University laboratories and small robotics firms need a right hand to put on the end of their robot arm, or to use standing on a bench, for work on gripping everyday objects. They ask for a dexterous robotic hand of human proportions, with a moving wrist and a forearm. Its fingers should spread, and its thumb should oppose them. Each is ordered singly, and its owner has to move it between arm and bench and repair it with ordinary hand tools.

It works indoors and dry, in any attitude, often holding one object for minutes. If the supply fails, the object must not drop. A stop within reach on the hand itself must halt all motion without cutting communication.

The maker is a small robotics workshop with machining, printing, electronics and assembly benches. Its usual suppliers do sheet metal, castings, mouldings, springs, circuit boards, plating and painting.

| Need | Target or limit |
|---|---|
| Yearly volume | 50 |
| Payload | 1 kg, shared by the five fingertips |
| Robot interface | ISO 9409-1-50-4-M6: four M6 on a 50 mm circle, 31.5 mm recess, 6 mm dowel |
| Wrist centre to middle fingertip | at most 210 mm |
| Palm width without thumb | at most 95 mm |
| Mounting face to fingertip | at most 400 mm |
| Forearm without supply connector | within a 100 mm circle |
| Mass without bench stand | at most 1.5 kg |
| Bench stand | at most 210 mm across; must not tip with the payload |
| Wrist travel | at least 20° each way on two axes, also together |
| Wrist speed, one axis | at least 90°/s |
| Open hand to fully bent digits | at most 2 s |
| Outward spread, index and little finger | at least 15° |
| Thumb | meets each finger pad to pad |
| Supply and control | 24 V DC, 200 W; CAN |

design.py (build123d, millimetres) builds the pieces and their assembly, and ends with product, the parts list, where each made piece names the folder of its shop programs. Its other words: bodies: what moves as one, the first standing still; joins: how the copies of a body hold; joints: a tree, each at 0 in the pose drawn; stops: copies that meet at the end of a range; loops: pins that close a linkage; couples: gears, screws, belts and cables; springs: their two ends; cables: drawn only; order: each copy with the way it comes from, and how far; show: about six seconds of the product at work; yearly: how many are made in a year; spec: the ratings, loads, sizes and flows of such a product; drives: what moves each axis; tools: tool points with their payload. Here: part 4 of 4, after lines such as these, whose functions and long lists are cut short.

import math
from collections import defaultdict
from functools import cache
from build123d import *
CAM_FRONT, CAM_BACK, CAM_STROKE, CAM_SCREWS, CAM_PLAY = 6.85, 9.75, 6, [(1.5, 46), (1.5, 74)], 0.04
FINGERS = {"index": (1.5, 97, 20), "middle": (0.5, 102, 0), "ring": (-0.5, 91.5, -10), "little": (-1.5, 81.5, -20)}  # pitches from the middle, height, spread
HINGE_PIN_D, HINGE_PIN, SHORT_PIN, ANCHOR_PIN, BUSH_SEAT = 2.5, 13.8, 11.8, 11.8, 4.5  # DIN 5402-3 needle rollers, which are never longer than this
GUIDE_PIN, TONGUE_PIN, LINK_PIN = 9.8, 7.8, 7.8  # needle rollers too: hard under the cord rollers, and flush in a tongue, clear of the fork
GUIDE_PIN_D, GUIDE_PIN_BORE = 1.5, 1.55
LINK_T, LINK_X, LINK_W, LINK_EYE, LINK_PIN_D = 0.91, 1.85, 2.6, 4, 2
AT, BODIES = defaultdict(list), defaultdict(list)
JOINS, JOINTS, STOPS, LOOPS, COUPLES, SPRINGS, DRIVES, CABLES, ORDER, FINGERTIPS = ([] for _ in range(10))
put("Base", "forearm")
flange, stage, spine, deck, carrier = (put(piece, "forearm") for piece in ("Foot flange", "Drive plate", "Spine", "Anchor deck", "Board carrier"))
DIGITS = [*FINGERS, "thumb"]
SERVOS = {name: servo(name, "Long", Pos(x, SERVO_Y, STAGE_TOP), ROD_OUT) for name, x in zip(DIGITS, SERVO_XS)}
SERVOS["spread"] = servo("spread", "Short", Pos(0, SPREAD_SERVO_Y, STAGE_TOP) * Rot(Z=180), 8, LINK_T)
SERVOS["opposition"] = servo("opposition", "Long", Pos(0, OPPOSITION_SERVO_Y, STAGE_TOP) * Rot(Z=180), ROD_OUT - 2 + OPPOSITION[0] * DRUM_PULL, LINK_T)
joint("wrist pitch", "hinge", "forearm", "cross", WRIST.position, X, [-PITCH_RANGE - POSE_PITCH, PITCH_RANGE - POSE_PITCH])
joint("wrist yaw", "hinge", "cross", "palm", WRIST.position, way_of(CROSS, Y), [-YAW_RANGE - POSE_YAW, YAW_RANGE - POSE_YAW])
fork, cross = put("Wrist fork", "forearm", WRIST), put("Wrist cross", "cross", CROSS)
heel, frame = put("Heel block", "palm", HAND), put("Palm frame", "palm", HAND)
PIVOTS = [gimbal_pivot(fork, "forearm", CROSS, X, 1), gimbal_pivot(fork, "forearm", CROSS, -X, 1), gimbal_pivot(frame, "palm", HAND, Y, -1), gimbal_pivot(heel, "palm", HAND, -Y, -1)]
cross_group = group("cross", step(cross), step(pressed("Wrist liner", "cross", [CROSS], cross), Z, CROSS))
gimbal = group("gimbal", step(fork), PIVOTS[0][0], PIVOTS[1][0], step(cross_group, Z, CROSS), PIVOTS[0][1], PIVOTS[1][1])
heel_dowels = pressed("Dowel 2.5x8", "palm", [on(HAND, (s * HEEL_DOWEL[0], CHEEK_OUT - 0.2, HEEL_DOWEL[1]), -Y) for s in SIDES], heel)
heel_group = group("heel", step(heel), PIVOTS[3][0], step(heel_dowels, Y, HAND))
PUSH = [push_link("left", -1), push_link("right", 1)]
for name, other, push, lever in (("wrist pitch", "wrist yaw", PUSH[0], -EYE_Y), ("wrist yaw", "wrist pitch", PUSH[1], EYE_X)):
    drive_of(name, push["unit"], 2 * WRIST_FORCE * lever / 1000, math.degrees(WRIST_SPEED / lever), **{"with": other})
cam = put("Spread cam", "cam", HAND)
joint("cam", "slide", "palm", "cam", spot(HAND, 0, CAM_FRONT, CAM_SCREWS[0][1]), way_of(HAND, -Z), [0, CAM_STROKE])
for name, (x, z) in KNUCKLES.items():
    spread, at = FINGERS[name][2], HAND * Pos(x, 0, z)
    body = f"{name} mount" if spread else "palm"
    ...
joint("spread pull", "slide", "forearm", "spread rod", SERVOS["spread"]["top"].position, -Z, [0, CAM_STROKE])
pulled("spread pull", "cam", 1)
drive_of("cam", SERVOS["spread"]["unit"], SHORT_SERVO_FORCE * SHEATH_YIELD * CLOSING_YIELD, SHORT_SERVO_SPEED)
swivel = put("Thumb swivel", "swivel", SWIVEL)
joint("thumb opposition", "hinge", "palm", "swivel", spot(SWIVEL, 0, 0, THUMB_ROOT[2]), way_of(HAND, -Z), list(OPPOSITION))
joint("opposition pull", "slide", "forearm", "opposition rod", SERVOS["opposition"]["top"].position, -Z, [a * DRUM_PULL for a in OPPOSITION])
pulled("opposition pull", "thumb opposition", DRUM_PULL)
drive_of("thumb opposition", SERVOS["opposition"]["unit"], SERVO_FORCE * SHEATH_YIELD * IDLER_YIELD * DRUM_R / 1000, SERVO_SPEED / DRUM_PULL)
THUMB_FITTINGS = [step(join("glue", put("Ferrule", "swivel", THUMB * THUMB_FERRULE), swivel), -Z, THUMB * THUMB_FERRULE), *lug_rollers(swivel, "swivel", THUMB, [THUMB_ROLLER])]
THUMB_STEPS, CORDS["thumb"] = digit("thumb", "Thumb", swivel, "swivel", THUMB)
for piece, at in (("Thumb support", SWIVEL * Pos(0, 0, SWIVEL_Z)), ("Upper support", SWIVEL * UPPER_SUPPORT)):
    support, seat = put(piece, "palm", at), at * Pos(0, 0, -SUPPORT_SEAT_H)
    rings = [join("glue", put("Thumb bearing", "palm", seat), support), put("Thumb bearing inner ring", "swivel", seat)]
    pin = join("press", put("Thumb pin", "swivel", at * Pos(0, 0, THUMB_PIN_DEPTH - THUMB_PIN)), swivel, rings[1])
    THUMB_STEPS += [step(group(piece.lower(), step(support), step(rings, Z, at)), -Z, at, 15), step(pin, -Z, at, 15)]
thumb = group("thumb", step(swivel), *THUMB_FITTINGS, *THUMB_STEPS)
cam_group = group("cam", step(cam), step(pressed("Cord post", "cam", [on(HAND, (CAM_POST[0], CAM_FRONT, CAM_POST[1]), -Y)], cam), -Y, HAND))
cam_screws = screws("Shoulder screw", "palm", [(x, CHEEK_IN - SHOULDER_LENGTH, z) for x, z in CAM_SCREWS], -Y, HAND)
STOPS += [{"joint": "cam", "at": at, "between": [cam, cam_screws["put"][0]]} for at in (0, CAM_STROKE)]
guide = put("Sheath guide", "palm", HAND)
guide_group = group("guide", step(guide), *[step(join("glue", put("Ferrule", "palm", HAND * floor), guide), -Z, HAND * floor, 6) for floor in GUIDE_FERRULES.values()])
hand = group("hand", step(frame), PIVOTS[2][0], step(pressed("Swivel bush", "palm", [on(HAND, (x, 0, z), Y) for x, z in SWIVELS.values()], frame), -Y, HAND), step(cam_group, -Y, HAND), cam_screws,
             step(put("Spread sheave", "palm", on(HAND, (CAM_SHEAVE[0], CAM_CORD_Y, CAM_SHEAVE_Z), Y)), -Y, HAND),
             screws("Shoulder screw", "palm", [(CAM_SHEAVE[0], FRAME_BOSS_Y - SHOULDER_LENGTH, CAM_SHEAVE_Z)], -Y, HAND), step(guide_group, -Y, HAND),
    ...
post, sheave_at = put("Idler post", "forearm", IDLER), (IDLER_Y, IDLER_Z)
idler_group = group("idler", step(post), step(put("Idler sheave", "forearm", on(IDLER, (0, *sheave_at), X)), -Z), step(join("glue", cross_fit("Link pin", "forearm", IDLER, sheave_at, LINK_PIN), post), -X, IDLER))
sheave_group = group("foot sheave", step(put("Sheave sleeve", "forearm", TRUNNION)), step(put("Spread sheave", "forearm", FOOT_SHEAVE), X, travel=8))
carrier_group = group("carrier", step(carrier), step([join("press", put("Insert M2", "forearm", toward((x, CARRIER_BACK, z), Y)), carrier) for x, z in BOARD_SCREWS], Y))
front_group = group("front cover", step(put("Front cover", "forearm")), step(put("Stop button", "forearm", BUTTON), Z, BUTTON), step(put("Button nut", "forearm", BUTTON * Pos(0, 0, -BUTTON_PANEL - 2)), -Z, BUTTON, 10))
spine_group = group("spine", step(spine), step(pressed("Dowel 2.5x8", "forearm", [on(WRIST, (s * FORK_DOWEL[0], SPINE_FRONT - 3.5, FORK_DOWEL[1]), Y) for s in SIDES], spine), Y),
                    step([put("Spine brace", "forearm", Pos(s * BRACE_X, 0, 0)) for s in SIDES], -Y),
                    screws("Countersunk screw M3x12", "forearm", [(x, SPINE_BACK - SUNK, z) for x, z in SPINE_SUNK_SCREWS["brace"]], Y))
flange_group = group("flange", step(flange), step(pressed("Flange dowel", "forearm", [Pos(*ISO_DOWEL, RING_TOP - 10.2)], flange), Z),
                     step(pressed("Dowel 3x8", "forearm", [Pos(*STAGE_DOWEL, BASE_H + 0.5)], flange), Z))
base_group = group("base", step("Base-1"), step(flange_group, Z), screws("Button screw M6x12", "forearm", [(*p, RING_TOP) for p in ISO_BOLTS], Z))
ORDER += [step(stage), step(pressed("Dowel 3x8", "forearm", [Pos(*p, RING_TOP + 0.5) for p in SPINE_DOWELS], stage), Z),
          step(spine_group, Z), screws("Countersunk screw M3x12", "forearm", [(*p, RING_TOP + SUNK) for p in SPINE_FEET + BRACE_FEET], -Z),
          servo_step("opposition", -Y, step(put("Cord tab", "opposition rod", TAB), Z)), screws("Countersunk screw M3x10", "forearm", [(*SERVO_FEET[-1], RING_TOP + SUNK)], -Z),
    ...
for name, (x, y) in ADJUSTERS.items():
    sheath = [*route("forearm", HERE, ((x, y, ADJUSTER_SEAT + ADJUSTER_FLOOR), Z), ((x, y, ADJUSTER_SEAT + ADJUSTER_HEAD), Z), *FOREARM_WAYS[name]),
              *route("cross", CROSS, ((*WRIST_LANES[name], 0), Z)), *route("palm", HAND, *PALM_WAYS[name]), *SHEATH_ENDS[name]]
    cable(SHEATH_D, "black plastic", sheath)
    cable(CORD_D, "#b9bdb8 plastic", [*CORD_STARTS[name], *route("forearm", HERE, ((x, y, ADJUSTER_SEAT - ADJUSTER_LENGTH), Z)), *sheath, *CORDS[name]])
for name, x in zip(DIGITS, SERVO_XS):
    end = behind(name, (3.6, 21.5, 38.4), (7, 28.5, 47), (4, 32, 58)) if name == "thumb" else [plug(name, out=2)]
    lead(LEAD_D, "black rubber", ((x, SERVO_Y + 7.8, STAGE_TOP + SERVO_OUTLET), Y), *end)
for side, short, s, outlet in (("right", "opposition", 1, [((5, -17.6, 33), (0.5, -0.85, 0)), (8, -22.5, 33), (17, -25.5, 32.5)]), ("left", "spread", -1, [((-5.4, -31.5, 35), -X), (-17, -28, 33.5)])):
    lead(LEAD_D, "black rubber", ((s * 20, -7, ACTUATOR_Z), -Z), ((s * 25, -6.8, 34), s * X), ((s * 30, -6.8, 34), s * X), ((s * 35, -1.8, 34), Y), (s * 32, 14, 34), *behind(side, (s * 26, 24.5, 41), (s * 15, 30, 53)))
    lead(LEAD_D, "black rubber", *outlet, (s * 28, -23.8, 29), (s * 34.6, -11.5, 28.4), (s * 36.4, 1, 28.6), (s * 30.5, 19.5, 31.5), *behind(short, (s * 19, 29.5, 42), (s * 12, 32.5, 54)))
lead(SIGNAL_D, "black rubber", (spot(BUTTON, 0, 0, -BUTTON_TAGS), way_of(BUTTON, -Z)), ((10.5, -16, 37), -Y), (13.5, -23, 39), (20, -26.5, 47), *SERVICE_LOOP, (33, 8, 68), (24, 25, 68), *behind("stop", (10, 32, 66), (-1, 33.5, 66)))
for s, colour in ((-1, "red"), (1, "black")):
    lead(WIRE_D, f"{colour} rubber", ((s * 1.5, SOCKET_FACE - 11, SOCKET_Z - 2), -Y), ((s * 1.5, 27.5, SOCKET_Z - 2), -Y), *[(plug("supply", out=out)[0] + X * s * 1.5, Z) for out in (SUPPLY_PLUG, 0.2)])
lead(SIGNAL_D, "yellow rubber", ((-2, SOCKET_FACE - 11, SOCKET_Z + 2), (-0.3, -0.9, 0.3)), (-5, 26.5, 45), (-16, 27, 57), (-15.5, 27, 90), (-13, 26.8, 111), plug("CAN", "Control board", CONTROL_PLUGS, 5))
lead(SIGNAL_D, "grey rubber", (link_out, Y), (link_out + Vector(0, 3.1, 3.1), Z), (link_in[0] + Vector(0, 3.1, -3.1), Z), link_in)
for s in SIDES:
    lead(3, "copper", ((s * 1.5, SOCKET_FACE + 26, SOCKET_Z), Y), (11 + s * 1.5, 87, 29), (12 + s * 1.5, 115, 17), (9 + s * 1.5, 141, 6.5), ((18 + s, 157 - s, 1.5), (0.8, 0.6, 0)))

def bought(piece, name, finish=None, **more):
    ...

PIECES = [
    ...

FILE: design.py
    *[bought(piece, f"needle roller DIN 5402-3 {d} x {length}", "steel", material="steel", grams=grams)
      for piece, d, length, grams in (("Hinge pin", HINGE_PIN_D, HINGE_PIN, 0.53), ("Short pin", HINGE_PIN_D, SHORT_PIN, 0.45), ("Anchor pin", LINK_PIN_D, ANCHOR_PIN, 0.29),
                                      ("Link pin", LINK_PIN_D, LINK_PIN, 0.19), ("Guide pin", GUIDE_PIN_D, GUIDE_PIN, 0.14), ("Tongue pin", GUIDE_PIN_D, TONGUE_PIN, 0.11))],
    bought("Tail pin", "ISO2338 2.5x12"), bought("Dowel 2.5x8", "ISO2338 2.5x8"), bought("Dowel 3x8", "ISO2338 3x8"),
    bought("Clevis pin", "ISO2338 3x12"), bought("Flange dowel", "ISO2338 6x10"),
    bought("Link nut", "ISO4035 M3"), bought("Swivel clip", "DIN6799 3.2"), bought("Sleeve screw", "ISO7045 M1.6x5"), bought("Insert M2", "INSERT M2x2.5"),
]

PAYLOAD = 1  # kg, shared by the five fingertips
OPEN_HAND = dict.fromkeys([*[drive["joint"] for drive in DRIVES], *[f"{name} middle" for name in DIGITS]], 0)
PINCH = {"index knuckle": 90, "index middle": 6, "thumb root": 67}
FLAT_GRIP = {**{f"{name} knuckle": 90 for name in FINGERS}, "thumb opposition": -45, "thumb root": 75}
FIST = {**FLAT_GRIP, **{f"{name} middle": 55 for name in FINGERS}, "thumb middle": 10}


def pose(seconds, *bent):
    return {"move": {**OPEN_HAND, **{axis: value for axes in bent for axis, value in axes.items()}}, "seconds": seconds}


product = {
    "name": "Dexterous tendon hand with wrist and forearm",
    "yearly": 50,
    "pieces": {name: entry for piece in PIECES for name, entry in piece.items()},
    "bodies": dict(BODIES),
    "joins": JOINS,  # shoulder, eye and clevis screws and the cord eyes also get medium thread locker; not listed
    "joints": JOINTS,
    "stops": STOPS,
    "loops": LOOPS,
    "couples": COUPLES,
    "springs": SPRINGS,
    "drives": DRIVES,
    "tools": [{"on": cap, "at": at, "payload_kg": PAYLOAD / len(FINGERTIPS)} for cap, at in FINGERTIPS],
    "cables": CABLES,
    "order": ORDER,
    "show": [pose(0.9, {"cam": CAM_STROKE, "thumb opposition": -40, "wrist pitch": -15}), pose(1.3, PINCH, {"index middle": 0}), pose(0.3, PINCH), pose(0.6, PINCH, {"wrist pitch": 24}),
             pose(0.9, FLAT_GRIP), pose(0.8, FIST, {"wrist yaw": -27}), pose(0.7, FLAT_GRIP, {"wrist yaw": 18}), pose(1.1)],
    "spec": {"grams": 2100, "volts": 24, "watts": 200, "mates": [["Foot flange-1", "PCD 50"]]},
}
